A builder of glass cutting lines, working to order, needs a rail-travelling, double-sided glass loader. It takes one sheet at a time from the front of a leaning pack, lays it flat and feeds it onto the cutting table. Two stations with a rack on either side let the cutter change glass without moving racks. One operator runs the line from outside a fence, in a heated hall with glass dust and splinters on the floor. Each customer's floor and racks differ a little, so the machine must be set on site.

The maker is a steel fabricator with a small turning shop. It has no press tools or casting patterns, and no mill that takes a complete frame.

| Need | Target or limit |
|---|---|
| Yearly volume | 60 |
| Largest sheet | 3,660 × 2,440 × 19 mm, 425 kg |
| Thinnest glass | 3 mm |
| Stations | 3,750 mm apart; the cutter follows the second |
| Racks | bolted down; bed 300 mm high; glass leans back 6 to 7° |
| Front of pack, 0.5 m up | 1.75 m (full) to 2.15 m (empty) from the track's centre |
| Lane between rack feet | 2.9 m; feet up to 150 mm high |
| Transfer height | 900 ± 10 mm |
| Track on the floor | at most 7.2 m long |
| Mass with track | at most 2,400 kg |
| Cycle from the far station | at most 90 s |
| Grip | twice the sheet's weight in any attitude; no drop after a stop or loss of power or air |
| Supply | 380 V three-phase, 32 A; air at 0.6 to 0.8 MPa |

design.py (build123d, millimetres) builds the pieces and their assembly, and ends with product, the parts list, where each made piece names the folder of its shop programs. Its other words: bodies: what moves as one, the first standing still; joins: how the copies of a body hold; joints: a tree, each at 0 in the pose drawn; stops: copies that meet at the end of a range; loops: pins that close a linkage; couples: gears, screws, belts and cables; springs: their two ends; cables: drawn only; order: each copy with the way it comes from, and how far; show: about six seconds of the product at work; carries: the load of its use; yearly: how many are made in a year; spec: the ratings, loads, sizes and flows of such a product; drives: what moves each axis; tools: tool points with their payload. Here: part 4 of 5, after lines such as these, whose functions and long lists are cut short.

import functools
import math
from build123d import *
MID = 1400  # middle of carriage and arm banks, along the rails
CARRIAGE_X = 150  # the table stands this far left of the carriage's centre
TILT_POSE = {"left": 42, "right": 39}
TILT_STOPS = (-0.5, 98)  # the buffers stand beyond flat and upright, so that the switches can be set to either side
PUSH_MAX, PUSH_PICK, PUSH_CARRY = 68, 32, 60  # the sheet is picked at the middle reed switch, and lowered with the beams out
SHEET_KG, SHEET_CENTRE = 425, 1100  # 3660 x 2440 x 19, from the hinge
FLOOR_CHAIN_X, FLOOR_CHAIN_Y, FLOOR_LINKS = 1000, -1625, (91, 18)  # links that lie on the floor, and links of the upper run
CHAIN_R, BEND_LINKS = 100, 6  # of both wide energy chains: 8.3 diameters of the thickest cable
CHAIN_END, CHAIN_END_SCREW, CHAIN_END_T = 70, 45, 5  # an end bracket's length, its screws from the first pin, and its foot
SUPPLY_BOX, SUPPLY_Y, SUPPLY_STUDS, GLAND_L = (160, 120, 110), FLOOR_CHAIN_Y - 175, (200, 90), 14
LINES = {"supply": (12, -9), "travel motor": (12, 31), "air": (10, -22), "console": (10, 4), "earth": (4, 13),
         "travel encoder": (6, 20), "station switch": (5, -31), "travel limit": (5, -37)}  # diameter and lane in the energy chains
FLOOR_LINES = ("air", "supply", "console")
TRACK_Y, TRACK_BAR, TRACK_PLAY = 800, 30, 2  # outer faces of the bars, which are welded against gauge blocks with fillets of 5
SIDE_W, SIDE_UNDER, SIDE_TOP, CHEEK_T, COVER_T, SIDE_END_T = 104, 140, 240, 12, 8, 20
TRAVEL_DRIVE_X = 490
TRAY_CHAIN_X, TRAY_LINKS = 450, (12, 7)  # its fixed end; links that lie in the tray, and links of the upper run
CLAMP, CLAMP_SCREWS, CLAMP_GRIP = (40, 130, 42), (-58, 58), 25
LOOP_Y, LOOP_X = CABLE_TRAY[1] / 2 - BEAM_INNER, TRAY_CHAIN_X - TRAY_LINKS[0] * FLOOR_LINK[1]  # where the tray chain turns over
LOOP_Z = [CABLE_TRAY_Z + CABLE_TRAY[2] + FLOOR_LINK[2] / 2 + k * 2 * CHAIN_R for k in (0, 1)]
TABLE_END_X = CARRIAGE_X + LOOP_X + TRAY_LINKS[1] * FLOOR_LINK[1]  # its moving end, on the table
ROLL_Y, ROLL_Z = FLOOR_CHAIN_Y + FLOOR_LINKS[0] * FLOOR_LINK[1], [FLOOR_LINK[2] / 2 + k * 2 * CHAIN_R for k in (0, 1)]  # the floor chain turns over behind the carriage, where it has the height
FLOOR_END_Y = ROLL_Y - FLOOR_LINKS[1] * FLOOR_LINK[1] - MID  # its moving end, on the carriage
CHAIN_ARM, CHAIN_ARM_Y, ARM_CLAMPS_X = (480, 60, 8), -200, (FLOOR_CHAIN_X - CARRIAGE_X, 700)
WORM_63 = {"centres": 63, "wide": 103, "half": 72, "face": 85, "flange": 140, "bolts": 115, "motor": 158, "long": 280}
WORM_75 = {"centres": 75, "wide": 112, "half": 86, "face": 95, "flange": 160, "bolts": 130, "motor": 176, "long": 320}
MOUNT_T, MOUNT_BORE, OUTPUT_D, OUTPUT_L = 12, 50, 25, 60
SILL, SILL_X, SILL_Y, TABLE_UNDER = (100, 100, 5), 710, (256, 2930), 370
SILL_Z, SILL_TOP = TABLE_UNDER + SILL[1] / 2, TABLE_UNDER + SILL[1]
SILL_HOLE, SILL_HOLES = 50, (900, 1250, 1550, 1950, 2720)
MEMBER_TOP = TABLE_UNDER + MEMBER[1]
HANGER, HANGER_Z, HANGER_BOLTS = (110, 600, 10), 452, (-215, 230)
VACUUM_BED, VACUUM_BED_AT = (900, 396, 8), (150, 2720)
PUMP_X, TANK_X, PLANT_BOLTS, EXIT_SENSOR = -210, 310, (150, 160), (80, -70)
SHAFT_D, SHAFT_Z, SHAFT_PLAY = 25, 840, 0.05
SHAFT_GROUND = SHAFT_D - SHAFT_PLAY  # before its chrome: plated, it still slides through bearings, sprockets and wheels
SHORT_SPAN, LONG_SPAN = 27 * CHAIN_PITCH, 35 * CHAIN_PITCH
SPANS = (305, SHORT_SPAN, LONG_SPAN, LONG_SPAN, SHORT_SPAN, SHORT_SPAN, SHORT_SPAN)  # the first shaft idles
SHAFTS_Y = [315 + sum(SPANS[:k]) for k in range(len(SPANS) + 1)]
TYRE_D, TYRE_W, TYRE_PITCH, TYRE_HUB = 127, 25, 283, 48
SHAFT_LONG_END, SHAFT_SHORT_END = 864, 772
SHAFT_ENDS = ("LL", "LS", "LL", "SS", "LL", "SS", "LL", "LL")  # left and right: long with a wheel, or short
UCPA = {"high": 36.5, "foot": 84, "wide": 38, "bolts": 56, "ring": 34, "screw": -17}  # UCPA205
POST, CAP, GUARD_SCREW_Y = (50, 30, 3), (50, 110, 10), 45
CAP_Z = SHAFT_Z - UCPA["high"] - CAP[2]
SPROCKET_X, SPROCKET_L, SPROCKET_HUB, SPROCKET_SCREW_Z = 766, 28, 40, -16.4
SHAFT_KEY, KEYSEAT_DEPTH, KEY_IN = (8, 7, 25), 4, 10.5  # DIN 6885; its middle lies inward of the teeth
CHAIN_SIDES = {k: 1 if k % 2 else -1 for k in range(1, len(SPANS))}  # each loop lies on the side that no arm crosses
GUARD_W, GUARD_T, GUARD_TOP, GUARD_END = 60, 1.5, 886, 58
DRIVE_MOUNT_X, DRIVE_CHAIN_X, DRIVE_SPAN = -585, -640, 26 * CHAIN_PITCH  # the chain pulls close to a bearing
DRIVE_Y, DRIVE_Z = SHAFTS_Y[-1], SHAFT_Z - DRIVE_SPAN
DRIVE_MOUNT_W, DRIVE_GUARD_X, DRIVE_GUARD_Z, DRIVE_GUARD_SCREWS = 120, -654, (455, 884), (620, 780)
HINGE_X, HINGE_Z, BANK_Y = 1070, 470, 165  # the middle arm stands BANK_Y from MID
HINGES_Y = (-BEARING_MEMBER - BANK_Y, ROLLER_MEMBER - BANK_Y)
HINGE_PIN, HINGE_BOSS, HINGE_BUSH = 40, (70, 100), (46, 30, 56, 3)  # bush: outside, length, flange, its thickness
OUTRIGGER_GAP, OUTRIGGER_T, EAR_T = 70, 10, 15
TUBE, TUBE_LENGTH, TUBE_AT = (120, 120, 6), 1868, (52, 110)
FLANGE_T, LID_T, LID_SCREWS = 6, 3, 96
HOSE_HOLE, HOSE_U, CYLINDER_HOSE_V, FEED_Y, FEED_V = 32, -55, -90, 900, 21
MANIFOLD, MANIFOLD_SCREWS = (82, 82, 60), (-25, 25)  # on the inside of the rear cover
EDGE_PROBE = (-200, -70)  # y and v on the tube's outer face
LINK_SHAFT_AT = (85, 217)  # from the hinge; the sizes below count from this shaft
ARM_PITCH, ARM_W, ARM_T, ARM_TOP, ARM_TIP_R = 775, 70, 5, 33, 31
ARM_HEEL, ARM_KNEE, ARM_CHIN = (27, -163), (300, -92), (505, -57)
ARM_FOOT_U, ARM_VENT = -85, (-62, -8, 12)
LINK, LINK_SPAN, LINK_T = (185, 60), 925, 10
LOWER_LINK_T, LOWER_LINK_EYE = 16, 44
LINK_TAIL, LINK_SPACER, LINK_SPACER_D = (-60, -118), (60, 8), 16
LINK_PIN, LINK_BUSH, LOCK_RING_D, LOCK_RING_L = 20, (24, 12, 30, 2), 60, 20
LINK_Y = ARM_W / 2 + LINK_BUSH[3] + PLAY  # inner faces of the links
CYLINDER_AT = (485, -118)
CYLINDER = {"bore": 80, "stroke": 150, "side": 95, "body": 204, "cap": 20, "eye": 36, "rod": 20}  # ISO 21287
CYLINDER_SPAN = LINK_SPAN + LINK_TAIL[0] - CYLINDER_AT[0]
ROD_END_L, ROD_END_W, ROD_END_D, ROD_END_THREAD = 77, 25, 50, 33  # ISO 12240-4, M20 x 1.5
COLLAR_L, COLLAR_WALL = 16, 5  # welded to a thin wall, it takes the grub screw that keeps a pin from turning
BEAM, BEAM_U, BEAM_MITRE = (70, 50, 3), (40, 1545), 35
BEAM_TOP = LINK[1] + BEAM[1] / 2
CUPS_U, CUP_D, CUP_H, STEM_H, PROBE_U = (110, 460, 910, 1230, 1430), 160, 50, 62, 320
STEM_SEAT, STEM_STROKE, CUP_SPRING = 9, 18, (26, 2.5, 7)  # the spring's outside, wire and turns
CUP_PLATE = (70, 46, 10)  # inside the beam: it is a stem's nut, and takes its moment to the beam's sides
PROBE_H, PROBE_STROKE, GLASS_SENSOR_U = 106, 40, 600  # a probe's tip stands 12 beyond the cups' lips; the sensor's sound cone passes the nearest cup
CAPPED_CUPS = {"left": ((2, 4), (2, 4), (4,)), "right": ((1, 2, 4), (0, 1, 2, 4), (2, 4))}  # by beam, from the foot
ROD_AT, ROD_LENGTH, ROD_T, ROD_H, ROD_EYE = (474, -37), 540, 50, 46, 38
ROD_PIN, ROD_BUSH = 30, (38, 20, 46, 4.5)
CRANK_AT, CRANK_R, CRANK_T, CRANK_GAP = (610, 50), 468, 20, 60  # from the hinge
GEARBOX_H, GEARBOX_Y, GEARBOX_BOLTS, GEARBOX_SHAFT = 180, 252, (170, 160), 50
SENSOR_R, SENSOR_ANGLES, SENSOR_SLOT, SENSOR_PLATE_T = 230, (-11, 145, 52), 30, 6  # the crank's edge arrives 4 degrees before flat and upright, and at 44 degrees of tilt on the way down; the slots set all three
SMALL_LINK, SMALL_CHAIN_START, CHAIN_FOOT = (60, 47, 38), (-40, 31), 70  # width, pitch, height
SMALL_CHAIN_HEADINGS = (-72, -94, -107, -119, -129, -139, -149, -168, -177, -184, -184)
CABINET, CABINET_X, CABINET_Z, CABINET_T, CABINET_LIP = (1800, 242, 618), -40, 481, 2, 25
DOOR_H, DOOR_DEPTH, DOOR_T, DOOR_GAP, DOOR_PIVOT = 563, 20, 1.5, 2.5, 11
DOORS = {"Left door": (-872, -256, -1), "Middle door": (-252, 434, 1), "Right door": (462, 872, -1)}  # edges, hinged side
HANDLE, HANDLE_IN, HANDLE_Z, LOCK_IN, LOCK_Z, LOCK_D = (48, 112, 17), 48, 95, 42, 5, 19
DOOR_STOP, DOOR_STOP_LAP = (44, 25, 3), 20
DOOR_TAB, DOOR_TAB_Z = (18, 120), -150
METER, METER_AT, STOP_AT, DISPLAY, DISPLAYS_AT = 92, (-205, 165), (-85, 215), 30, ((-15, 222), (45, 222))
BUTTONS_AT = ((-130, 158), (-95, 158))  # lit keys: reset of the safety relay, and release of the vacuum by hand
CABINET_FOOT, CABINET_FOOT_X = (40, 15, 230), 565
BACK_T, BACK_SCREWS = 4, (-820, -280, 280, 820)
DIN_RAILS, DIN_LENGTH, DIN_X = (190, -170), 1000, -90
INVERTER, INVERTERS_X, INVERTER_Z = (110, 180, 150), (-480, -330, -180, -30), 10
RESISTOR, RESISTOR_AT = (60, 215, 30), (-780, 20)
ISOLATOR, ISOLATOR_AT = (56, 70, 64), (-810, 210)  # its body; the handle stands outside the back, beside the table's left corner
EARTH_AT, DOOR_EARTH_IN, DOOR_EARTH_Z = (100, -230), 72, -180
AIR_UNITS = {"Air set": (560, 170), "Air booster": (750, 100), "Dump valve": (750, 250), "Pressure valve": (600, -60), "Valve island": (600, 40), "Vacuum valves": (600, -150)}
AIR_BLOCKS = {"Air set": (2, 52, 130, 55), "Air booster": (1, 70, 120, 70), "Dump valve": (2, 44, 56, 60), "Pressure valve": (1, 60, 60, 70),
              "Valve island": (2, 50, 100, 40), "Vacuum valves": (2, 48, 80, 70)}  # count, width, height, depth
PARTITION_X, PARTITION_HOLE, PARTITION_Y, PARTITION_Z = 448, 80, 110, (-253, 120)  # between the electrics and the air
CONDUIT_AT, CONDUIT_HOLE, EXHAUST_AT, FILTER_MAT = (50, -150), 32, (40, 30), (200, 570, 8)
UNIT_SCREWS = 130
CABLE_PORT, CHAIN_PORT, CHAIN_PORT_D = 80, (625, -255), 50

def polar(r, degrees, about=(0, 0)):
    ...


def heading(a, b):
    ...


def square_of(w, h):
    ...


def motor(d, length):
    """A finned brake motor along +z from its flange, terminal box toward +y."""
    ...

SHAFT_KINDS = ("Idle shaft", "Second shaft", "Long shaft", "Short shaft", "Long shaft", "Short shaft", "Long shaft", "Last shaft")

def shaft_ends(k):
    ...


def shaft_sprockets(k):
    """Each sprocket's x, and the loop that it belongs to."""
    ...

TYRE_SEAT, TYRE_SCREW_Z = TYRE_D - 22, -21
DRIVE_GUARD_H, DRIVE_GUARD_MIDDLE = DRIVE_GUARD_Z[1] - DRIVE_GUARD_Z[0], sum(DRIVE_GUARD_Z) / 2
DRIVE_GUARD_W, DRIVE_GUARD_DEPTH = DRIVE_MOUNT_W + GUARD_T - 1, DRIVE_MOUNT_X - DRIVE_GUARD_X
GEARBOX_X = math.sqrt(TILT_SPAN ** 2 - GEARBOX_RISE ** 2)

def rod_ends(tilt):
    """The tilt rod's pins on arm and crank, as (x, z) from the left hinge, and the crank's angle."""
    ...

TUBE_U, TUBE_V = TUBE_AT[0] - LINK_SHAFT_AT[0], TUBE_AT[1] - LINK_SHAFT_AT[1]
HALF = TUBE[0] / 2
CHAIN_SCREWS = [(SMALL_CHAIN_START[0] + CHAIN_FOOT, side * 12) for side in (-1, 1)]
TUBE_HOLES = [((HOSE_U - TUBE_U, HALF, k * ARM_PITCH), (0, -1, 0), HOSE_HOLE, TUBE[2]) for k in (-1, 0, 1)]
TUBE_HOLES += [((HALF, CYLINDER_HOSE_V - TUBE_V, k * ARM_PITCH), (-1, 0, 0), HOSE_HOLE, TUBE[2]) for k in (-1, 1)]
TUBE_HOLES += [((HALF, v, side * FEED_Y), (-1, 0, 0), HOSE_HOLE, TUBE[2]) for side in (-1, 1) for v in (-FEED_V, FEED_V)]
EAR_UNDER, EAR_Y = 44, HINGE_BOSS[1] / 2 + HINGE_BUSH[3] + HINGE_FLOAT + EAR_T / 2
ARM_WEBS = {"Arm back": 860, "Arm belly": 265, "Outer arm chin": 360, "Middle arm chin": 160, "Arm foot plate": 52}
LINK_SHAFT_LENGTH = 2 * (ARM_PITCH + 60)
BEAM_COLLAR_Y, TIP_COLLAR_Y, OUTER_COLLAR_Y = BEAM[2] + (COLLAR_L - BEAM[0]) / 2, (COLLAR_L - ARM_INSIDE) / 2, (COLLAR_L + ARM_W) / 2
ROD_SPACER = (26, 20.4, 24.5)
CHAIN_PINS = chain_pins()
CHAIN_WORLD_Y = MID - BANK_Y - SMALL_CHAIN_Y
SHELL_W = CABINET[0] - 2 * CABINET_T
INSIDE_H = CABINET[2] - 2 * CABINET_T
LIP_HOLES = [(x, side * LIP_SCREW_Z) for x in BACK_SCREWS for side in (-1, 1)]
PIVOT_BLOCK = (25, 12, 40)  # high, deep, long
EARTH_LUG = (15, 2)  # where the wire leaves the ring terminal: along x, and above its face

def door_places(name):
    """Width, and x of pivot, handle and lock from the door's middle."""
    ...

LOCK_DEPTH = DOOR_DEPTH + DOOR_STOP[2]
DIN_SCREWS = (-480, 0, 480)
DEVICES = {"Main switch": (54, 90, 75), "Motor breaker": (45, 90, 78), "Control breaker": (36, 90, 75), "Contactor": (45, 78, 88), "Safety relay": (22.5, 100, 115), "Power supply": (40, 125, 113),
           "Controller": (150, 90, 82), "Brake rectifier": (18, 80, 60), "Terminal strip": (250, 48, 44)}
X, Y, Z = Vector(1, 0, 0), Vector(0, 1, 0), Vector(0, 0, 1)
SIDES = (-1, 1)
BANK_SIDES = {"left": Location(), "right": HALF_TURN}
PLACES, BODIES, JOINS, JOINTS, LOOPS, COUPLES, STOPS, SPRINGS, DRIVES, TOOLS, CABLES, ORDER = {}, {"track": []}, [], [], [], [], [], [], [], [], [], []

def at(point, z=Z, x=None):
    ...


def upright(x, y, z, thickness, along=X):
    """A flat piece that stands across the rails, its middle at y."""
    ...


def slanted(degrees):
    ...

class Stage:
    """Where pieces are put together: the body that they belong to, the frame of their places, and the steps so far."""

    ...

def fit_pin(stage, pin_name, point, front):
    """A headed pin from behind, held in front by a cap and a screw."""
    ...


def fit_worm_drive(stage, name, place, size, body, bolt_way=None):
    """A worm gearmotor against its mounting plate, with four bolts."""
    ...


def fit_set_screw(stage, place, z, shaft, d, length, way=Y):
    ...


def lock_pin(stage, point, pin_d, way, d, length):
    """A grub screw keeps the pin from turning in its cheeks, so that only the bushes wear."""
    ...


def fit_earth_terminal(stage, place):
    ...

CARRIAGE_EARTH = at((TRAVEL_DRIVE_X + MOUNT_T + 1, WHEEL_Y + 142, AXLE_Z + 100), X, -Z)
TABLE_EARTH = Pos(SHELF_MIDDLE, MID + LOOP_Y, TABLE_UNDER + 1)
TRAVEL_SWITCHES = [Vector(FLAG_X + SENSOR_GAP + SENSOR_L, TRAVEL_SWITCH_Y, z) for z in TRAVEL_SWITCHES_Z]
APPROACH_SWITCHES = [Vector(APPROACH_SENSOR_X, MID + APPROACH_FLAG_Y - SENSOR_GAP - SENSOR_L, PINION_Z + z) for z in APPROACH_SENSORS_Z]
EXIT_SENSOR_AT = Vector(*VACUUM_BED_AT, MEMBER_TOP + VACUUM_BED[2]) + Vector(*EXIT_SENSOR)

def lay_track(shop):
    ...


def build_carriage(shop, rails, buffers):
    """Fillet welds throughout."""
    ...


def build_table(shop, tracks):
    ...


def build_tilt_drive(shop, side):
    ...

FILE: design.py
def weld_bank(stage, front):
    """In the link shaft's frame; fillet welds throughout."""
    beam = stage.put("Torque tube", at((TUBE_U, 0, TUBE_V), -Y, X), Z)
    for s in SIDES:
        stage.put("Tube flange", at((TUBE_U, s * TUBE_LENGTH / 2, TUBE_V), Y * s, X), weld=beam)
        for y in HINGES_Y:
            stage.put("Hinge ear", upright(-LINK_SHAFT_AT[0], y + s * EAR_Y, -LINK_SHAFT_AT[1], EAR_T), -X - Z, weld=beam)
    bosses, tip = [], (LINK_SPAN + ARM_TIP_R, 3 - ARM_TIP_R)
    for k in (-1, 0, 1):
        y, kind = k * ARM_PITCH, "Outer" if k else "Middle"
        walls = [stage.put(f"{kind} arm side", upright(0, y + s * (ARM_W - ARM_T) / 2, 0, ARM_T), X + Z, weld=beam) for s in SIDES]
        bosses.append(stage.put("Foot boss", at((0, y, 0), Y), travel=90, weld=walls))
        stage.put("Small collar", at((LINK_SPAN, y + TIP_COLLAR_Y, 0), Y, X), X, 60, weld=walls[0])
        collar, (u, v) = ("Small collar", CYLINDER_AT) if k else ("Large collar", ROD_AT)
        stage.put(collar, at((u, y - front * OUTER_COLLAR_Y, v), Y, X), Y * -front, 40, weld=walls[front < 0])
        stage.put("Arm foot plate", at((ARM_FOOT_U + 2, y, TUBE_V + HALF + ARM_WEBS["Arm foot plate"] / 2), X, Z), -X, weld=walls)
        for web, start, end, skip in (("Arm belly", ARM_HEEL, ARM_KNEE, 4), (f"{kind} arm chin", ARM_CHIN if k else ARM_KNEE, tip, 15 if k else 420)):
            along = slanted(heading(start, end))
            normal = along.cross(Y)
            stage.put(web, at(Vector(start[0], y, start[1]) + along * (skip + ARM_WEBS[web] / 2) + normal * 2, normal, along), -normal, 60, weld=walls)
        stage.put("Arm back", Pos(BEAM_U[0] + ARM_WEBS["Arm back"] / 2, y, ARM_TOP - ARM_T - 2), weld=walls)
    return bosses


def fit_probe(stage, place, name):
    """The spring inside the switch holds its rod out."""
    pair = stage.unit("Probe", "Probe rod", place, name)
    stage.on(name).put("Probe tip", place, travel=40, press=pair[1])
    stage.on(frame=place).joint(name, name, (0, 0, 0), Z, (-PROBE_STROKE, 0), "slide", holds_by=pair)


def build_beam(stage, name, sensors):
    """A cup beam with its five cups, on the bench. Each cup floats on a spring, which is 13 shorter than free: 66 N, and 158 N at the end of the stroke."""
    bench = stage.aside(name)
    beam = bench.put("Cup beam", at((0, 0, BEAM_TOP), -Z, X), Z)
    for u, along in ((LINK[0], -Z), (LINK_SPAN + LINK[0], X)):
        bench.put("Small collar", at((u, BEAM_COLLAR_Y, LINK[1]), Y, along), -Z, weld=beam)
    bench.put("Beam floor", Pos(0, 0, BEAM_TOP - BEAM[1]), -Z, weld=beam)
    bench.put("Beam cap", at((BEAM_U[1], 0, LINK[1]), slanted(-BEAM_MITRE), Y), weld=beam)
    stems, under = [], BEAM_TOP - BEAM[2] - CUP_PLATE[2]
    for u in reversed(CUPS_U):
        bench.put("Cup plate", Pos(u, 0, under), [-Z * 2, Y * 8, -X * (u + CUP_PLATE[0])])
    for u, letter in zip(CUPS_U, "abcde"):
        cup, seat = bench.on(f"{name} cup {letter}"), Pos(u, 0, BEAM_TOP)
        stems.append(bench.unit("Cup stem", "Cup plunger", seat, cup.body)[0])
        bench.put("Hose elbow" if u == CUPS_U[-1] else "Hose tee", seat * Pos(0, 0, -18), -Z)
        spring = bench.put("Cup spring", seat * Pos(0, 0, STEM_SEAT))
        cup.put("Suction cup", seat * Pos(0, 0, STEM_H))
        bench.joint(cup.body, cup.body, seat.position, Z, (-STEM_STROKE, 0), "slide")
        SPRINGS.append({"copy": spring, "from": [name, bench.point((u, 0, BEAM_TOP + STEM_SEAT))], "to": [cup.body, bench.point((u, 0, BEAM_TOP + STEM_H))]})
    if sensors:
        fit_probe(bench, Pos(PROBE_U, 0, BEAM_TOP), f"{name} probe")
        bench.put("Glass sensor", Pos(GLASS_SENSOR_U, 0, BEAM_TOP))
        for u in (PROBE_U, GLASS_SENSOR_U):
            bench.put("Thin nut M16", at((u, 0, BEAM_TOP - BEAM[2]), -Z, X))
    stage.fit(name, bench, Z, 200)
    return stems


def build_bank(shop, side):
    front, pose = -1 if side == "left" else 1, TILT_POSE[side]  # front: the way to the cabinet, along the bank's own y
    bank, shaft_body, rod_body = f"{side} bank", f"{side} link shaft", f"{side} tilt rod"
    table = shop.on("table", BANK_SIDES[side] * Pos(-HINGE_X, MID + BANK_Y, HINGE_Z))
    stage = table.aside(bank, Rot(0, -pose, 0) * Pos(LINK_SHAFT_AT[0], 0, LINK_SHAFT_AT[1]))
    table.joint(f"{side} tilt", bank, (0, 0, 0), -Y, [tilt - pose for tilt in TILT_STOPS])
    stage.joint(f"{side} push", shaft_body, (0, 0, 0), -Y, (0, PUSH_MAX))
    bosses = weld_bank(stage, front)
    for point, way, d, _ in TUBE_HOLES:
        if d == HOSE_HOLE:
            place, inside = at((TUBE_U, 0, TUBE_V), -Y, X) * at(point, -Vector(way)), way[0] and point[1] == CYLINDER_HOSE_V - TUBE_V
            stage.put("Tube grommet", place, [-X * 50, Y * math.copysign(250, -point[2])] if inside else None)
    for s in SIDES:
        lid = at((TUBE_U, s * (TUBE_LENGTH / 2 + FLANGE_T), TUBE_V), Y * s, X)
        if s == front:
            stage.put("Tube cover", lid)
        else:
            bench = stage.aside(frame=lid)
            bench.put("Manifold cover", Location())
            bench.put("Manifold", at((0, 0, 0), -Z, X))
            for u in MANIFOLD_SCREWS:
                bench.put("Cap screw M6x12", Pos(u, 0, LID_T))
            stage.fit(f"{side} manifold", bench, Y * s, 150)
        for point in square_of(LID_SCREWS, LID_SCREWS):
            stage.put("Cap screw M6x10", lid * Pos(*point, LID_T))
    fit_probe(stage, at((TUBE_U - HALF, *EDGE_PROBE), -X), f"{side} edge probe")

    lower, links = stage.on(shaft_body), []
    for k, boss in zip((-1, 0, 1), bosses):
        for s in SIDES:
            y = k * ARM_PITCH
            stage.put("Foot bush", at((0, y + s * ARM_W / 2, 0), Y * s), travel=40, press=boss)
            bench = lower.aside()
            links.append((bench.put("Lower link", upright(0, y + s * (LINK_Y + LOWER_LINK_T / 2), 0, LOWER_LINK_T)), y, s))
            bench.put("Link bush", at((LINK[0], y + s * LINK_Y, LINK[1]), Y * -s), travel=30, press=links[-1][0])
            lower.fit(f"{side} lower link {len(links)}", bench, Y * s, 60)
    rings = [lower.put("Locking ring", at((0, y + s * (LINK_Y + LOWER_LINK_T), 0), Y * s), travel=40, clamp=link) for link, y, s in links]
    lower.put("Link shaft", at((0, 0, 0), Y), travel=LINK_SHAFT_LENGTH + 50, clamp=rings)

    for n, k in enumerate((front, 0, -front), 1):
        arm = stage.on(frame=Pos(0, k * ARM_PITCH, 0))
        link, beam = f"{side} upper link {n}", f"{side} beam {n}"
        bench, shape = arm.aside(link, Pos(LINK_SPAN, 0, 0)), "Bell crank" if k else "Short link"
        plates = [bench.put(shape, upright(0, -LINK_Y - LINK_T / 2, 0, LINK_T))]
        spacer = bench.put("Link spacer", at((LINK_SPACER[0], 0, LINK_SPACER[1]), Y), weld=plates[0])
        plates.append(bench.put(shape, upright(0, LINK_Y + LINK_T / 2, 0, LINK_T), Y, weld=spacer))
        for s, cheek in zip(SIDES, plates):
            for u, v in ((0, 0), LINK):
                bench.put("Link bush", at((u, s * LINK_Y, v), Y * -s), travel=20, press=cheek)
        arm.fit(link, bench, X, 200)
        fit_pin(arm, "Link pin", (LINK_SPAN, 0, 0), front)
        lock_pin(arm, (LINK_SPAN, TIP_COLLAR_Y, 0), LINK_PIN, -Z, 6, 6)
        arm.joint(link, link, (LINK_SPAN, 0, 0), -Y)
        if k:
            barrel, rod = f"{side} cylinder {n}", f"{side} piston {n}"
            eye, tail = Vector(CYLINDER_AT[0], 0, CYLINDER_AT[1]), Vector(LINK_SPAN + LINK_TAIL[0], 0, LINK_TAIL[1])
            bench = arm.aside(barrel, at(eye, X, Z * front))
            pair = bench.unit("Cylinder", "Piston rod", Location(), rod)
            bench.on(rod).put("Thin nut M20", Pos(0, 0, CYLINDER_SPAN - ROD_END_L - 10))
            bench.on(rod).put("Rod end", Pos(0, 0, CYLINDER_SPAN))
            arm.fit(barrel, bench, -Z, 120)
            fit_pin(arm, "Cylinder pin", eye - Y * front * COLLAR_L / 2, front)
            lock_pin(arm, eye - Y * front * OUTER_COLLAR_Y, LINK_PIN, -Z, 6, 6)
            for s in SIDES:
                arm.on(link).put("Rod spacer", at(tail + Y * s * (LINK_Y - ROD_SPACER[2]), Y * s), -Z, 60)
            fit_pin(arm.on(link), "Link pin", tail, front)
            for s in SIDES:
                lock_pin(arm.on(link), tail + Y * s * (LINK_Y + LINK_T / 2), LINK_PIN, -Z, 5, 10)
            arm.joint(barrel, barrel, eye, -Y)
            arm.on(barrel).joint(rod, rod, eye, X, (0, CYLINDER["stroke"]), "slide")
            arm.on(link).loop(rod, tail, Y)
            # A bank's two cylinders work on one valve and are coupled by the link shaft: 2 x 4530 N at 1 MPa on the pull stroke, which lifts the sheet, on a lever of 103 at least.
            if n == 1:
                DRIVES.append({"joint": f"{side} push", "by": pair, "rated": 930, "peak": 1170, "speed": 30, "brake": True})
        stems = build_beam(arm, beam, n == 3)
        for name, u, way in (("Foot pin", LINK[0], -X), ("Link pin", LINK_SPAN + LINK[0], -Z)):
            fit_pin(arm.on(beam), name, (u, 0, LINK[1]), front)
            lock_pin(arm.on(beam), (u, BEAM_COLLAR_Y, LINK[1]), LINK_PIN, way, 6, 6)
        arm.on(shaft_body).joint(beam, beam, (LINK[0], 0, LINK[1]), -Y)
        arm.on(link).loop(beam, (LINK_SPAN + LINK[0], 0, LINK[1]), Y)
        if not k:
            TOOLS.append({"on": stems[2], "at": arm.point((SHEET_CENTRE - LINK_SHAFT_AT[0], 0, BEAM_TOP + STEM_H + CUP_H)), "payload_kg": SHEET_KG})

    top, end, crank = rod_ends(pose)
    top, end = Vector(top[0], 0, top[1]), Vector(end[0], 0, end[1])
    bench = table.aside(rod_body)
    rod = bench.put("Tilt rod", upright(top.X, 0, top.Z, ROD_T, end - top))
    for point in (top, end):
        for s in SIDES:
            bench.put("Rod bush", at(point + Y * s * ROD_T / 2, Y * s), travel=30, press=rod)
    table.fit(rod_body, bench, Z, 400)
    fit_pin(table.on(f"{side} crank"), "Crank pin", end, -1)
    for s in SIDES:
        lock_pin(table.on(f"{side} crank"), end + Y * s * (CRANK_GAP + CRANK_T) / 2, ROD_PIN, slanted(crank), 8, 16)
    table.fit(bank, stage, slanted(90 + pose), 600)
    for s in SIDES:
        table.put("Hinge shim", at((0, HINGES_Y[0] + s * (HINGE_BOSS[1] / 2 + HINGE_BUSH[3]), 0), Y * s), -Z, 60)
    for y in HINGES_Y:
        fit_pin(table.on(bank), "Hinge pin", (0, y, 0), front)
        for s in SIDES:
            lock_pin(table.on(bank), (0, y + s * EAR_Y, 0), HINGE_PIN, slanted(pose - 90), 8, 16)
    fit_pin(table.on(bank), "Arm rod pin", top - Y * front * COLLAR_L / 2, front)
    lock_pin(table.on(bank), top - Y * front * OUTER_COLLAR_Y, ROD_PIN, slanted(pose - 90), 6, 6)
    table.on(bank).joint(rod_body, rod_body, top, -Y)
    table.on(rod_body).loop(f"{side} crank", end, Y)
    return stage


def build_conveyor(shop):
    table, sprockets = shop.on("table"), {}
    place = at((DRIVE_MOUNT_X, DRIVE_Y, DRIVE_Z), -X, -Y)
    drive = fit_worm_drive(table, "Conveyor", place, WORM_63, "conveyor motor", [-X * 35, Y * 200])
    seat = place * Pos(0, 0, DRIVE_MOUNT_X - DRIVE_CHAIN_X)
    first = table.on("conveyor motor").put("Shaft sprocket", seat, travel=35)
    fit_set_screw(table.on("conveyor motor"), seat, SPROCKET_SCREW_Z, OUTPUT_D, 6, 6)
    table.joint("conveyor", "conveyor motor", seat.position, -X)
    DRIVES.append({"joint": "conveyor", "by": drive, "rated": 80, "peak": 150, "speed": 420})
    for k, (y, kind) in enumerate(zip(SHAFTS_Y, SHAFT_KINDS)):
        body = f"shaft {k + 1}"
        bench = table.aside(body, Pos(0, y, SHAFT_Z))
        bench.put(kind, at((sum(shaft_ends(k)) / 2, 0, 0), X, Y))
        threaded = [(n * TYRE_PITCH, "wheel") for n in range(-2, 3)] + [(s * 3 * TYRE_PITCH, "wheel") for s, e in zip(SIDES, SHAFT_ENDS[k]) if e == "L"]
        threaded += [(s * SILL_X, "bearing") for s in SIDES] + shaft_sprockets(k)
        for x, what in sorted(threaded, key=lambda t: abs(t[0])):
            out = -1 if x < 0 else 1
            place, travel = at((x, 0, 0), X * out, Y * out), SHAFT_LONG_END + 50 - abs(x)
            if what == "wheel":
                bench.unit("Wheel hub", "Wheel tyre", place, body, travel=travel)
                fit_set_screw(bench, place, TYRE_SCREW_Z, SHAFT_GROUND, 6, 10)
            elif what == "bearing":
                bench.on("table").unit("Shaft bearing", "Shaft bearing ring", place, body, travel=travel)
                fit_set_screw(bench, place, UCPA["screw"], SHAFT_GROUND, 6, 6)
            else:
                place = at((x, 0, 0), X * out, Y)
                bench.put("Shaft key", at((x - out * KEY_IN, SHAFT_GROUND / 2 - KEYSEAT_DEPTH, 0), Y, X), travel=20)
                sprockets[k, what] = bench.put("Shaft sprocket", place, travel=travel)
                fit_set_screw(bench, place, SPROCKET_SCREW_Z, SHAFT_GROUND, 6, 6)
        table.fit(body, bench, [Z * 75] if k < 7 else Z, 150)
        for side in SIDES:
            for s in SIDES:
                table.put("Washer bolt M10x25", at((side * SILL_X, y + s * UCPA["bolts"] / 2, CAP_Z), -Z, X), travel=40)
        table.joint(body, body, (0, y, SHAFT_Z), -X)
    chain = table.put("Drive chain", at((DRIVE_CHAIN_X, DRIVE_Y, DRIVE_Z), X, Z), "wound")
    COUPLES.append({"follows": f"shaft {len(SHAFTS_Y)}", "drive": "conveyor", "between": [sprockets[len(SPANS), "drive"], first], "belt": chain, "ratio": 1})
    rear = DRIVE_Y + DRIVE_MOUNT_W / 2 + GUARD_T
    table.put("Drive guard", at((DRIVE_GUARD_X, rear - DRIVE_GUARD_W / 2, DRIVE_GUARD_MIDDLE), X, Z), Y)
    for z in DRIVE_GUARD_SCREWS:
        table.put("Cap screw M5x10", at((DRIVE_MOUNT_X - MOUNT_T / 2, rear, z), Y), travel=30)
    for k, side in reversed(CHAIN_SIDES.items()):
        size, middle = "Long" if SPANS[k] == LONG_SPAN else "Short", SHAFTS_Y[k] + SPANS[k] / 2
        chain = table.put(f"{size} chain", at((side * SPROCKET_X, SHAFTS_Y[k], SHAFT_Z), X, Y), "wound")
        COUPLES.append({"follows": f"shaft {k + 1}", "drive": f"shaft {k + 2}", "between": [sprockets[k, k], sprockets[k + 1, k]], "belt": chain, "ratio": 1})
        inner = SILL_X + CAP[0] / 2
        table.put(f"{size} guard", at((side * (inner + GUARD_W / 2), middle, GUARD_TOP), -Z, Y * side), Z, 110)
        for s in SIDES:
            table.put("Cap screw M5x10", at((side * (inner + GUARD_T), middle + s * (SPANS[k] / 2 - GUARD_SCREW_Y), CAP_Z + CAP[2] / 2), X * side), travel=70)


def build_small_chain(shop):
    table, last = shop.on("table", Pos(0, CHAIN_WORLD_Y, 0)), len(SMALL_CHAIN_HEADINGS)
    w, pitch, h = SMALL_LINK

    def link_at(k, way):
        return at((CHAIN_PINS[k][0], 0, CHAIN_PINS[k][1]), Y, slanted(way))

    def pins(stage, place, fork):
        for s in SIDES:
            stage.put("Chain pin", place * at((0, 0, s * w / 2), Z * s), travel=15, press=fork)

    def screw_down(stage, place, x):
        for _, z in CHAIN_SCREWS:
            stage.put("Cap screw M5x10", place * at((x, 4 - h / 2, z), Y), travel=30)

    place = link_at(last, 180)
    fork, holder = table.put("Chain fork end", place, Z, 60), table
    screw_down(table, place, CHAIN_FOOT)
    for k in reversed(range(last)):
        link, held = table.on(f"chain link {k + 1}"), place
        place = link_at(k, SMALL_CHAIN_HEADINGS[k])
        name = link.put("Chain link", place, Plane(place).y_dir * -1 if k == 0 else -Plane(place).x_dir, 50)
        pins(holder, held, fork)
        holder.joint(link.body, link.body, held.position, Y, (-50, 50), limp=True)
        fork, holder = name, link
    bank, top = table.on("right bank"), link_at(0, -TILT_POSE["right"]) * Pos(-pitch, 0, 0)
    bank.put("Chain tongue end", top, -Plane(top).x_dir, 60)
    screw_down(bank, top, pitch - CHAIN_FOOT)
    pins(holder, place, fork)
    holder.loop("right bank", place.position, Y)


DIN_ROWS = (("Main switch", *["Contactor"] * 2, *["Motor breaker"] * 5, *["Control breaker"] * 2, *["Contactor"] * 3, "Safety relay", "Power supply", "Controller"),
            (*["Brake rectifier"] * 4, "Terminal strip", "Terminal strip"))


def din_layout():
    """Each device with its x and z on the panel."""
    for z, row in zip(DIN_RAILS, DIN_ROWS):
        x = DIN_X - DIN_LENGTH / 2 + 32
        for device in row:
            yield device, x + DEVICES[device][0] / 2, z
            x += DEVICES[device][0] + 4


def door_pivot(name):
    return sum(DOORS[name][:2]) / 2 + door_places(name)[1]


def earth_place(name):
    """Where the ring terminal lies inside that piece, in the cabinet's frame; the wire leaves along x."""
    if name in DOORS:
        side = DOORS[name][2]
        return at((door_pivot(name) + side * (DOOR_PIVOT - DOOR_EARTH_IN), DOOR_T + 1, DOOR_EARTH_Z), Y, X * side)
    return at((EARTH_AT[0], CABINET[1], EARTH_AT[1]), -Y, -X) if name == "Cabinet back" else at((EARTH_AT[0], CABINET[1] / 2, 1 - INSIDE_H / 2), Z, -X)


def build_panel(table):
    frame = Pos(CABINET_X, 0, CABINET_Z)
    bench = table.aside(frame=frame)
    back = bench.on(frame=at((0, CABINET[1], 0), -Y, X))  # z points into the cabinet
    sheet = back.put("Cabinet back", Pos(0, 0, -BACK_T))
    back.put("Clinch stud", Pos(*EARTH_AT, -BACK_T), -Z, 30, press=sheet)
    fit_earth_terminal(bench, earth_place("Cabinet back"))
    back.put("Cabinet grommet", Pos(*CHAIN_PORT, 0))
    back.put("Isolator handle", at((*ISOLATOR_AT, -BACK_T), -Z, Y), travel=30)
    back.put("Isolator", Pos(*ISOLATOR_AT, 0))
    rails = {z: back.put("DIN rail", Pos(DIN_X, z, 0)) for z in DIN_RAILS}
    for z in DIN_RAILS:
        for x in DIN_SCREWS:
            back.put("Cap screw M4x5", Pos(DIN_X + x, z, 1))
    for device, x, z in din_layout():
        back.put(device, Pos(x, z, 0), snap=rails[z])
    for unit, x, z, high in (*[("Inverter", x, INVERTER_Z, INVERTER[1]) for x in INVERTERS_X], ("Braking resistor", *RESISTOR_AT, RESISTOR[1])):
        back.put(unit, Pos(x, z, 0))
        for s in SIDES:
            back.put("Cap screw M4x8", Pos(x, z + s * (high / 2 + 9), 4))
    for unit, (x, z) in AIR_UNITS.items():
        back.put(unit, Pos(x, z, 0))
        for s in SIDES:
            back.put("Cap screw M4x8", Pos(x + s * UNIT_SCREWS / 2, z, 4))
    table.fit("switch panel", bench, -Y, 300)
    for side in SIDES:
        for z in HANGER_BOLTS:
            table.put("Washer bolt M10x16", at((side * SILL_X, CABINET[1], HANGER_Z + z), -Y), travel=40)
        table.put("Port grommet", at((side * SILL_X, CABINET[1], SILL_Z), -Y), travel=30)


def build_cabinet(shop):
    table = shop.on("table")
    build_panel(table)
    box = table.aside(frame=Pos(CABINET_X, 0, CABINET_Z))
    shell = box.put("Cabinet shell", at((0, 0, 0), Y, X))
    box.put("Partition", at((PARTITION_X, CABINET[1] / 2, 0), X, Y), travel=CABINET[0] / 2, weld=shell)
    meeting = (DOORS["Left door"][1] + DOORS["Middle door"][0]) / 2
    for edge, way in ((meeting, 1), (DOORS["Right door"][1], -1)):
        box.put("Door stop", at((edge + way * (DOOR_STOP_LAP - DOOR_STOP[0] / 2), DOOR_DEPTH, 0), Y, Z * way), travel=100, weld=shell)
    for name in DOORS:
        for s in SIDES:
            box.put("Pivot block", at((door_pivot(name), DOOR_PIVOT, s * (INSIDE_H - PIVOT_BLOCK[0]) / 2), X, Z * -s), Z * -s, 60, weld=shell)
    box.put("Earth stud", earth_place("Cabinet shell"), travel=20, weld=shell)
    left = box.put("Cabinet left side", at((-SHELL_W / 2, CABINET[1] / 2, 0), -X, -Y), weld=shell)
    box.put("Cabinet right side", at((SHELL_W / 2, CABINET[1] / 2, 0), X, Y), weld=shell)
    for s in SIDES:
        box.put("Cabinet foot", at((s * CABINET_FOOT_X, CABINET[1] / 2, -(CABINET[2] + CABINET_FOOT[1]) / 2), Y, X), -Z, 30, weld=shell)
    for x, z in LIP_HOLES:
        box.put("Clinch nut", at((x, CABINET[1] - CABINET_T, z), -Y), [-Y * 30, Z * -z / 4, Y * 100], press=shell)
    fit_earth_terminal(box, earth_place("Cabinet shell"))
    for z in PARTITION_Z:
        box.put("Partition grommet", at((PARTITION_X + CABINET_T, PARTITION_Y, z), X), travel=30)
    box.put("Filter mat", at((-SHELL_W / 2, CABINET[1] / 2, 0), X, Y), travel=100, glue=left)
    box.put("Hose bush", at((-CABINET[0] / 2, CABINET[1] / 2 + CONDUIT_AT[0], CONDUIT_AT[1]), -X), snap=left)
    for name, (x0, x1, side) in DOORS.items():
        body, (_, _, handle, lock) = name.lower(), door_places(name)
        bench = box.aside(body)
        sheet = bench.put(name, at(((x0 + x1) / 2, 0, 0), Y, X))
        bench.put("Earth stud", earth_place(name), travel=20, weld=sheet)
        if name == "Left door":
            bench.put("Door tab", at((meeting + 1, DOOR_DEPTH, DOOR_TAB_Z), Y, X), travel=20, weld=sheet)
        fit_earth_terminal(bench, earth_place(name))
        box.fit(body, bench, -Y, 150)
        for s in SIDES:
            box.put("Pivot screw", at((door_pivot(name), DOOR_PIVOT, s * (INSIDE_H / 2 - PIVOT_BLOCK[0])), Z * -s), travel=30)
        leaf = box.on(body, Pos((x0 + x1) / 2, 0, 0))
        leaf.put("Door handle", at((handle, 0, HANDLE_Z), -Y, X), snap=sheet)
        if name == "Left door":
            leaf.put("Panel meter", at((METER_AT[0], 0, METER_AT[1]), -Y, X), snap=sheet)
            leaf.put("Stop button", at((STOP_AT[0], 0, STOP_AT[1]), -Y))
            leaf.put("Stop button nut", at((STOP_AT[0], DOOR_T, STOP_AT[1]), Y), travel=70)
            for x, z in BUTTONS_AT:
                leaf.put("Push button", at((x, 0, z), -Y))
                leaf.put("Push button nut", at((x, DOOR_T, z), Y, Z), travel=70)
            for x, z in DISPLAYS_AT:
                leaf.put("Vacuum display", at((x, 0, z), -Y, X), snap=sheet)
            after = {"middle door lock": 90, "middle door": 90}
        else:
            cam = f"{body} lock"
            place = at((lock, 0, LOCK_Z), -Y, X * -side)
            leaf.unit("Lock body", "Lock plug", place, cam)
            leaf.put("Lock nut", at((lock, DOOR_T, LOCK_Z), Y, X), travel=40)
            leaf.on(cam).put("Lock tongue", place, Y, 40)
            leaf.on(cam).put("Cap screw M5x6", at((lock, LOCK_DEPTH + 3, LOCK_Z), Y))
            leaf.joint(cam, cam, (lock, 0, LOCK_Z), Y * side, (0, 90))
            after = {cam: 90}
        box.joint(body, body, (door_pivot(name), DOOR_PIVOT, 0), Z * side, (0, 101), after=after)
    table.fit("cabinet", box, -Y, 300)
    for x, z in LIP_HOLES:
        table.put("Cap screw M5x10", at((CABINET_X + x, CABINET[1] + BACK_T, CABINET_Z + z), Y), travel=20)


def arms_of(side):
    """Each arm's number, counted from the cabinet, and its y in the bank."""
    return list(enumerate((-ARM_PITCH, 0, ARM_PITCH)[::1 if side == "left" else -1], 1))


def cover_cups(bank, side):
    """Dust caps keep the lips clean until the loader goes to work."""
    for (n, y), cups in zip(arms_of(side), CAPPED_CUPS[side]):
        for k in cups:
            name, lip = f"{side} dust cap {n}{'abcde'[k]}", (CUPS_U[k], y, BEAM_TOP + STEM_H + CUP_H)
            bank.on(name).put("Dust cap", Pos(lip), travel=90)
            bank.on(f"{side} beam {n} cup {'abcde'[k]}").joint(name, name, lip, Z, (0, 90), "slide", loose=True)


def build_loader():
    shop = Stage("track", steps=ORDER)
    build_table(shop, build_carriage(shop, *lay_track(shop)))
    for side in BANK_SIDES:
        build_tilt_drive(shop, side)
    build_conveyor(shop)
    banks = {side: build_bank(shop, side) for side in BANK_SIDES}
    build_small_chain(shop)
    build_cabinet(shop)
    for side, bank in banks.items():
        cover_cups(Stage(bank.body, bank.frame, ORDER), side)
    lay_cables(shop, banks)


def copies(piece, shape):
    return [shape.moved(place) for place in PLACES[piece]]


# ======================================================================== cables and hoses
POWER, SIGNAL, EARTH, AIR, VACUUM = "black rubber", "grey plastic", "#9bb32c plastic", "#2a2c30 plastic", "black plastic"
PANEL_Y = CABINET[1]
LANE = 13  # the grid in which lines pass the partition and enter the sills
WALL_X, UNDER_Z = CABINET_X + PARTITION_X, SIDE_UNDER - CLAMP[2] / 2
MOTOR_TERMINALS = {"travel": -80, "approach": -40, "conveyor": 0, "left tilt": 40, "right tilt": 75, "pump": 110}  # along the first strip, which is for power; the second is for signals and earths

def run(stage, d, *corners):
    """The points of a cable that is laid along straight lines, with bends of a little over three diameters at their corners."""
    corners = [Vector(c) for c in corners]
    ways = [(b - a).normalized() for a, b in zip(corners, corners[1:])]
    spots = [stage.spot(corners[0], ways[0])]
    for corner, come, go in zip(corners[1:], ways, ways[1:]):
        reach = 3.25 * d * math.tan(math.radians(come.get_angle(go)) / 2)
        spots += [stage.spot(corner - come * reach, come), stage.spot(corner + go * reach, go)] if reach > 0.2 else [stage.spot(corner, go)]
    spots.append(stage.spot(corners[-1], ways[-1]))
    return [spot for spot, before in zip(spots, [None] + spots) if not before or math.dist(spot[1], before[1]) > 0.5]


def turn_over(stage, top, way):
    """Down round a wide chain's bend."""
    centre = Vector(top) - Z * CHAIN_R
    return [stage.spot(centre + (way * s + Z * c) * CHAIN_R, way * c - Z * s) for a in range(0, 181, 45) for c, s in [polar(1, a)]]


def cable(d, finish, *runs):
    CABLES.append({"d": d, "finish": finish, "through": [spot for part in runs for spot in part]})


def terminal(name, number, up, shift=0):
    """Where a wire meets the upper or the lower terminals of a device on its rail."""
    x, z = [(x, z) for device, x, z in din_layout() if device == name][number]
    return Vector(CABINET_X + x + shift, PANEL_Y - 0.6 * DEVICES[name][2], CABINET_Z + z + up * DEVICES[name][1] / 2)


def inverter_terminal(number, up):
    return Vector(CABINET_X + INVERTERS_X[number], PANEL_Y - 110, CABINET_Z + INVERTER_Z + up * INVERTER[1] / 2)


def isolator_terminal(up):
    return Vector(CABINET_X + ISOLATOR_AT[0], PANEL_Y - 40, CABINET_Z + ISOLATOR_AT[1] + up * ISOLATOR[1] / 2)


def air_port(name, x, z):
    """On the front of an air unit."""
    return Vector(CABINET_X + AIR_UNITS[name][0] + x, PANEL_Y - 28 - AIR_BLOCKS[name][3], CABINET_Z + AIR_UNITS[name][1] + z)


def earth_lead(place):
    """The last straight of a wire, and its end in the ring terminal."""
    return [(place * Pos(EARTH_LUG[0] + x, 0, EARTH_LUG[1])).position for x in (22, 0)]


def partition_lane(hole, column, row):
    """Its y and z."""
    return PARTITION_Y + column * LANE, CABINET_Z + PARTITION_Z[hole] + row * LANE


def through_sill(side, column, row, y, front, low):
    """From low in the cabinet up into a sill, and along it to its hole at y."""
    x, z = side * (SILL_X + column * LANE), SILL_Z + row * LANE
    return [(x, front, low), (x, front, z), (x, y, z)]


class Loom:
    """Hands out the signal terminals, and the lanes through the partition's lower grommet."""

    def __init__(self):
        self.terminals = iter([*range(-115, 120, 11), 122])
        self.lanes = iter([partition_lane(0, column, row) for row in (1, 0, -1) for column in range(-2, 3)] + [partition_lane(0, -1, 2)])

    def start(self, motor=None):
        return terminal("Terminal strip", 0, -1, MOTOR_TERMINALS[motor]) if motor else terminal("Terminal strip", 1, -1, next(self.terminals))

    def to_the_right(self, motor=None):
        start, (y, z) = self.start(motor), next(self.lanes)
        return [start, (start.X, start.Y, z), (start.X, y, z)]

    def right_sill(self, column, row, y, motor=None):
        way = self.to_the_right(motor)
        return way + through_sill(1, column, row, y, *way[-1][1:])

    def left_sill(self, column, row, y, motor=None):
        start, low = self.start(motor), 234 + LANE * row
        return [start, (start.X, start.Y, low), *through_sill(-1, column, row, y, PARTITION_Y + LANE * column, low)]


def lay_carriage_lines(table, carriage, track, loom):
    """Eight lines go from the cabinet through the tray chain to the carriage, and three of them on through the floor chain."""
    main, inlet, hole = isolator_terminal(1), air_port("Air set", -27, 30), SILL_HOLES[0]
    (y, z), high = next(loom.lanes), main.Z + 46
    starts = {"supply": [main, main + Z * 46, (-650, y, high), (WALL_X - 58, y, high), (WALL_X - 58, y, z), *through_sill(1, 0, 0, hole + 13, y, z)],
              "air": [inlet, inlet - Y * 90, (inlet.X, inlet.Y - 90, 335), *through_sill(1, 0, 1, hole + 8, inlet.Y - 90, 335)],
              "travel motor": loom.right_sill(-1, 0, hole, "travel"), "console": loom.right_sill(0, -1, hole + 8), "travel encoder": loom.right_sill(-1, 1, hole - 2),
              "station switch": loom.right_sill(-1, -1, hole - 2), "travel limit": loom.right_sill(-2, -1, hole - 9), "earth": loom.right_sill(-2, 0, hole - 10)}
    switches, motor_x = dict(zip(("station switch", "travel limit"), TRAVEL_SWITCHES)), TRAVEL_DRIVE_X + MOUNT_T + WORM_75["face"]
    for line, start in starts.items():
        (d, lane), finish = LINES[line], {"air": AIR, "supply": POWER, "travel motor": POWER, "earth": EARTH}.get(line, SIGNAL)
        y, x = LOOP_Y + lane, ARM_CLAMPS_X[line not in FLOOR_LINES] - lane
        lead = run(table, d, *start, (600, *start[-1][1:]), (TABLE_END_X + 125, MID + y, LOOP_Z[1]), (TABLE_END_X, MID + y, LOOP_Z[1])) + turn_over(table, (CARRIAGE_X + LOOP_X, MID + y, LOOP_Z[1]), -X)
        fixed = (TRAY_CHAIN_X + CHAIN_END, y, LOOP_Z[0])
        if line in FLOOR_LINES:
            cable(d, finish, lead, run(carriage, d, fixed, (x, y, UNDER_Z), (x, TRACK_Y - 10, UNDER_Z), (x, FLOOR_END_Y - CHAIN_END - 25, ROLL_Z[1]), (x, FLOOR_END_Y, ROLL_Z[1])),
                  turn_over(carriage, (x, ROLL_Y - MID, ROLL_Z[1]), Y), run(track, d, (CARRIAGE_X + x, FLOOR_CHAIN_Y, ROLL_Z[0]), (CARRIAGE_X + x, SUPPLY_Y + SUPPLY_BOX[1] / 2, ROLL_Z[0])))
        elif line in switches:
            end = switches[line] + X * 12
            out = end.X + 90 - end.Z / 2
            cable(d, finish, lead, run(carriage, d, fixed, (out, y, LOOP_Z[0]), (out, y, end.Z), (out, end.Y, end.Z), end))
        else:
            tail, lug = earth_lead(CARRIAGE_EARTH)
            end = {"travel motor": [(x, 60, UNDER_Z), (motor_x + 170, 200, 140), (motor_x + 170, 320, 140), (motor_x + 170, 320, 328), (motor_x + 46, 320, 328)],
                   "travel encoder": [(x, 0, UNDER_Z), (motor_x + 190, 200, UNDER_Z), (motor_x + 190, 295, UNDER_Z), (motor_x + 190, 295, 328), (motor_x + 46, 295, 328)],
                   "earth": [(x, -100, UNDER_Z), (x, 0, 95), (x, tail.Y, 95), (x, tail.Y, tail.Z), tail, lug]}[line]
            cable(d, finish, lead, run(carriage, d, fixed, (x, y, UNDER_Z), *end))


def lay_table_cables(table, loom):
    way = loom.right_sill(-2, 1, SILL_HOLES[0] - 10)
    cable(4, EARTH, run(table, 4, *way, (600, *way[-1][1:]), *earth_lead(TABLE_EARTH)))
    # tilt motors
    box_x, box_y, box_z = CRANK_AT[0] - HINGE_X + GEARBOX_X + 250, BANK_Y + GEARBOX_Y + 35, 526
    for motor, side, column, row, y in (("left tilt", 1, 2, 1, SILL_HOLES[3]), ("right tilt", -1, -1, -1, SILL_HOLES[0] + 6)):
        way = loom.left_sill(column, row, y, motor)
        cable(12, POWER, run(table, 12, *way, (-560, *way[-1][1:]), (-420, y, 405), (side * box_x - 120, y, 405), (side * box_x, MID + side * box_y, 405), (side * box_x, MID + side * box_y, box_z)))
    # approach motor, its encoder and its two switches
    y = SILL_HOLES[1]
    for d, finish, way in ((12, POWER, loom.left_sill(0, 1, y + 6, "approach")), (6, SIGNAL, loom.left_sill(-1, 1, y - 10))):
        cable(d, finish, run(table, d, *way, (-560, *way[-1][1:]), (-440, way[-1][1], 465), (-216, way[-1][1], 465)))
    for row, switch in enumerate(APPROACH_SWITCHES):
        way = loom.right_sill(1, row, y)
        cable(5, SIGNAL, run(table, 5, *way, (600, *way[-1][1:]), (480, y, switch.Z), (switch.X, y, switch.Z), switch - Y * 12))
    # flat, upright and midway switches at each crank
    for side, y, sill in ((-1, SILL_HOLES[1], loom.left_sill), (1, SILL_HOLES[2], loom.right_sill)):
        for a, (column, row, shift) in zip(SENSOR_ANGLES, ((1, 0.25, -5), (1, -0.25, 5), (0.5, 0, -15))):
            x, z = polar(SENSOR_R, a, (CRANK_AT[0] - HINGE_X, HINGE_Z + CRANK_AT[1]))
            way = sill(column + side, row, y + shift)
            lanes = [y + shift] + [MID + side * 70] * (a == SENSOR_ANGLES[-1])  # the highest goes round the tip of the other bank's beam
            cable(5, SIGNAL, run(table, 5, *way, (side * 610, *way[-1][1:]), *[(side * 610, lane, z) for lane in lanes], (-side * x, lanes[-1], z), (-side * x, MID - side * 37, z)))
    # conveyor motor, run-off sensor, vacuum pump and tank
    y, box = SILL_HOLES[4], Vector(DRIVE_MOUNT_X + 44, DRIVE_Y - 175, DRIVE_Z + 147)
    way = loom.left_sill(2, -1, y + 6, "conveyor")
    cable(12, POWER, run(table, 12, *way, (-610, *way[-1][1:]), (-610, box.Y, box.Z), box))
    way, sensor = loom.right_sill(1, -1, y - 8), EXIT_SENSOR_AT - Z * 20
    cable(5, SIGNAL, run(table, 5, *way, (600, *way[-1][1:]), sensor - Z * 25, sensor))
    pump_x, tank_x, bed = VACUUM_BED_AT[0] + PUMP_X, VACUUM_BED_AT[0] + TANK_X, MEMBER_TOP + VACUUM_BED[2]
    way = loom.right_sill(2, -1, y + 6, "pump")
    cable(10, POWER, run(table, 10, *way, (-345, *way[-1][1:]), (-345, y + 6, bed + 187), (pump_x - 126, y + 6, bed + 187)))
    start = air_port("Vacuum valves", 40, 25)
    way = through_sill(1, 2, 1, y, start.Y - 90, start.Z - 10)
    cable(12, VACUUM, run(table, 12, start, start - Y * 90, *way, (620, *way[-1][1:]), (620, y, 740), (tank_x, y - 60, 740), (tank_x, y - 60, bed + 250)))
    cable(12, VACUUM, run(table, 12, (pump_x + 100, y, bed + 253), (pump_x + 100, y, 740), (tank_x, y + 60, 740), (tank_x, y + 60, bed + 250)))


def lay_cabinet_wires(table, loom):
    top, between = CABINET_Z + DIN_RAILS[0], CABINET_Z + DIN_RAILS[1] + 58

    def wire(d, finish, start, end, high):
        cable(d, finish, run(table, d, start, (start.X, start.Y, high), (end.X, end.Y, high), end))

    def over_the_front(d, start, end, y):
        cable(d, POWER, run(table, d, start, start + Z * 20, (start.X, y, start.Z + 20), (start.X, y, end.Z + 60), end + Z * 28, end))

    def past_the_inverters(d, start, end, y):
        turn = start.Z + math.copysign(20, start.Z - top)
        cable(d, POWER, run(table, d, start, (start.X, start.Y, turn), (start.X, y, turn), (start.X, y, between - 8), (end.X, end.Y, between - 8), end))

    def hose(start, end, y):
        cable(8, AIR, run(table, 8, start, (start.X, y, start.Z), (end.X, y, end.Z), end))

    # live while isolator and main switch are on: the pump, so that a stop drops no sheet, and the controls
    start, end = isolator_terminal(-1), terminal("Main switch", 0, 1)
    cable(6, POWER, run(table, 6, start, start - Z * 22, (-770, end.Y, start.Z - 22), (-770, end.Y, end.Z + 25), end + Z * 25, end))
    wire(5, POWER, terminal("Main switch", 0, -1, -16), terminal("Motor breaker", 4, -1), top - 74)
    wire(5, POWER, terminal("Main switch", 0, -1), terminal("Control breaker", 0, -1), top - 68)
    wire(4, POWER, terminal("Motor breaker", 4, 1), terminal("Contactor", 4, 1, -12), top + 64)
    wire(3, POWER, terminal("Control breaker", 0, 1, 8), terminal("Power supply", 0, 1, -10), top + 95)
    # behind the two safety contactors: inverters and brakes
    wire(5, POWER, terminal("Main switch", 0, -1, 16), terminal("Contactor", 0, -1), top - 62)
    wire(5, POWER, terminal("Contactor", 0, 1, -8), terminal("Contactor", 1, 1, -8), top + 58)
    wire(5, POWER, terminal("Contactor", 1, -1, -18), terminal("Control breaker", 1, -1), top - 80)
    for k in range(4):
        wire(5, POWER, terminal("Contactor", 1, -1, 8 * k - 9), terminal("Motor breaker", k, -1), top - 62)
        over_the_front(4, terminal("Motor breaker", k, 1), inverter_terminal(k, 1), 150 - 6 * k)
    for k in (2, 3):
        start, end = inverter_terminal(3, -1) + X * (20 * k - 50), terminal("Contactor", k, 1)
        cable(5, POWER, run(table, 5, start, start - Z * 22, (start.X, 45, start.Z - 22), (end.X, 45, end.Z + 40), end + Z * 40, end))
    wire(6, POWER, inverter_terminal(3, -1) + Vector(-35, 35), Vector(CABINET_X + RESISTOR_AT[0], PANEL_Y - 18, CABINET_Z + RESISTOR_AT[1] - RESISTOR[1] / 2), 365)
    # each motor's terminals take its phases from its inverter or contactor, and its brake's two cores from a rectifier that the controller switches
    for k, (motor, shift) in enumerate(MOTOR_TERMINALS.items()):
        end = terminal("Terminal strip", 0, 1, shift)
        if k < 3:
            wire(5, POWER, inverter_terminal(k, -1), end, between)
        else:
            past_the_inverters(5, terminal("Contactor", k - 1, -1), end, 40 + 6 * k)
    past_the_inverters(3, terminal("Control breaker", 1, 1, -6), terminal("Terminal strip", 0, 1, -110), 76)
    for k, motor in enumerate(("right tilt", "left tilt", "approach", "travel")):
        wire(3, POWER, terminal("Terminal strip", 0, -1, -104 - 4 * k), terminal("Brake rectifier", k, -1), 246 + 4 * k)
        wire(3, POWER, terminal("Brake rectifier", k, 1, 4), terminal("Terminal strip", 0, 1, MOTOR_TERMINALS[motor] + 8), between + 8 - 4 * k)
        wire(3, SIGNAL, terminal("Controller", 0, -1, 4 * k - 68), terminal("Brake rectifier", k, 1, -4), between + 24 - 4 * k)
    # 24 V: supply, coils, the inverters' bus, inputs and outputs
    for name in ("Safety relay", "Controller"):
        wire(3, SIGNAL, terminal("Power supply", 0, -1, 14 if name == "Controller" else -4), terminal(name, 0, -1, -40 if name == "Controller" else 9), top - 80)
    for k in range(5):
        wire(3, SIGNAL, terminal("Safety relay", 0, 1, 5 * k - 7) if k < 2 else terminal("Controller", 0, 1, 8 * k - 80), terminal("Contactor", k, 1, 14), top + 70 + 4 * k)
    bus = [terminal("Controller", 0, -1, -20)] + [inverter_terminal(k, 1) + Vector(s * 35, -20) for k in (3, 2, 1, 0) for s in (1, -1)]
    for start, end in zip(bus[::2], bus[1::2]):
        wire(4, SIGNAL, start, end, top - 72)
    start, end = terminal("Controller", 0, -1, 30), terminal("Terminal strip", 1, 1, 100)
    cable(10, SIGNAL, run(table, 10, start, (start.X, start.Y, end.Z + 42), (end.X, end.Y, end.Z + 42), end))
    # the safety relay: gate and console stop come in from the strip, and its signal contact tells the controller
    wire(6, SIGNAL, terminal("Safety relay", 0, -1, -7), terminal("Terminal strip", 1, 1, -93), between - 10)
    wire(3, SIGNAL, terminal("Safety relay", 0, 1, 2), terminal("Controller", 0, 1, -30), top + 76)
    # valves, through the partition's upper grommet: the safety relay feeds dump valve, valve island and blow-off, and the controller works them
    valves = [("Safety relay", 4 * k - 2, name, x) for k, (name, x) in enumerate((("Dump valve", 23), ("Valve island", -30), ("Vacuum valves", -30)))]
    valves += [("Controller", 50 + 8 * k, name, x) for k, (name, x) in enumerate((("Pressure valve", -20), ("Valve island", -40), ("Vacuum valves", -40)))]
    for k, (source, shift, name, x) in enumerate(valves):
        start, end, (y, z) = terminal(source, 0, -1, shift), air_port(name, x, 20), partition_lane(1, k % 3 - 2, -(k // 3))
        cable(4, SIGNAL, run(table, 4, start, (start.X, start.Y, z), (start.X, y, z), (end.X, y, z), (end.X, y, end.Z), end))
    # air: through booster, dump valve and pressure valve to the cylinders' valves, and straight to the blow-off; the filter drains outside
    hose(air_port("Air set", 27, 30), air_port("Air booster", 0, -40), 112)
    hose(air_port("Air booster", 0, 40), air_port("Dump valve", 23, -12), 112)
    hose(air_port("Dump valve", -23, -12), air_port("Pressure valve", 15, -15), 60)
    hose(air_port("Pressure valve", 15, 15), air_port("Valve island", 26, 35), 112)
    hose(air_port("Air set", 27, -40), air_port("Vacuum valves", -12, 30), 50)
    bowl, slot = air_port("Air set", -27, -AIR_BLOCKS["Air set"][2] / 2) + Y * 27, Vector(CABINET_X + CABINET[0] / 2, CABINET[1] / 2 + EXHAUST_AT[0], CABINET_Z + EXHAUST_AT[1])
    cable(6, AIR, run(table, 6, bowl, bowl - Z * 40, (bowl.X, 130, slot.Z + 10), (slot.X - 90, 130, slot.Z), slot - X * 40, slot))
    # to the left door, with slack beside its hinge
    door, middle = table.on("left door"), CABINET_X + sum(DOORS["Left door"][:2]) / 2
    units = [(SIGNAL, [terminal("Control breaker", 0, 1, -8)], METER_AT, 0, 60), (SIGNAL, [terminal("Safety relay", 0, 1, 6)], STOP_AT, 0, 50)]
    units += [(SIGNAL, [end], spot, 0, 50) for end, spot in zip((terminal("Safety relay", 0, 1, -10), terminal("Controller", 0, 1, -14)), BUTTONS_AT)]
    for k, spot in enumerate(DISPLAYS_AT):
        port, (y, z) = air_port("Vacuum valves", 50 * k - 25, 5), partition_lane(1, k, 1)
        way = [port, (port.X, y, port.Z), (WALL_X + 40, y, port.Z), (WALL_X + 40, y, z), (WALL_X - 30, y, z)]
        units += [(SIGNAL, [terminal("Controller", 0, 1, 12 * k)], spot, 7, 35), (VACUUM, way, spot, -7, 35)]
    for k, (finish, start, (x, z), shift, depth) in enumerate(units):
        high, low, end = 747 + 4.5 * k, 560 - 8 * k, Vector(middle + x + shift, depth, CABINET_Z + z)
        cable(4, finish, run(table, 4, *start, (*tuple(start[-1])[:2], high), (-890, 170, high), (-890, 170, low), (-890, 130, low)), run(door, 4, (-870, 76, low), (end.X, 76, low), (end.X, 76, end.Z), end))
    # earth wires, each to a stud of its own
    for k, name in enumerate((*DOORS, "Cabinet shell", "Cabinet back")):
        start = loom.start()
        tail, lug = earth_lead(Pos(CABINET_X, 0, CABINET_Z) * earth_place(name))
        if name in DOORS:
            y, low = partition_lane(0, k - 1.5, 2)
            cable(3, EARTH, run(table, 3, start, (start.X, start.Y, low), (start.X, y, low), (tail.X, y, low), (tail.X, y, tail.Z + 50)), run(table.on(name.lower()), 3, (tail.X, 50, tail.Z + 50), (tail.X, 50, tail.Z), tail, lug))
        else:
            cable(3, EARTH, run(table, 3, start, (start.X, start.Y, tail.Z + 12), tail, lug))
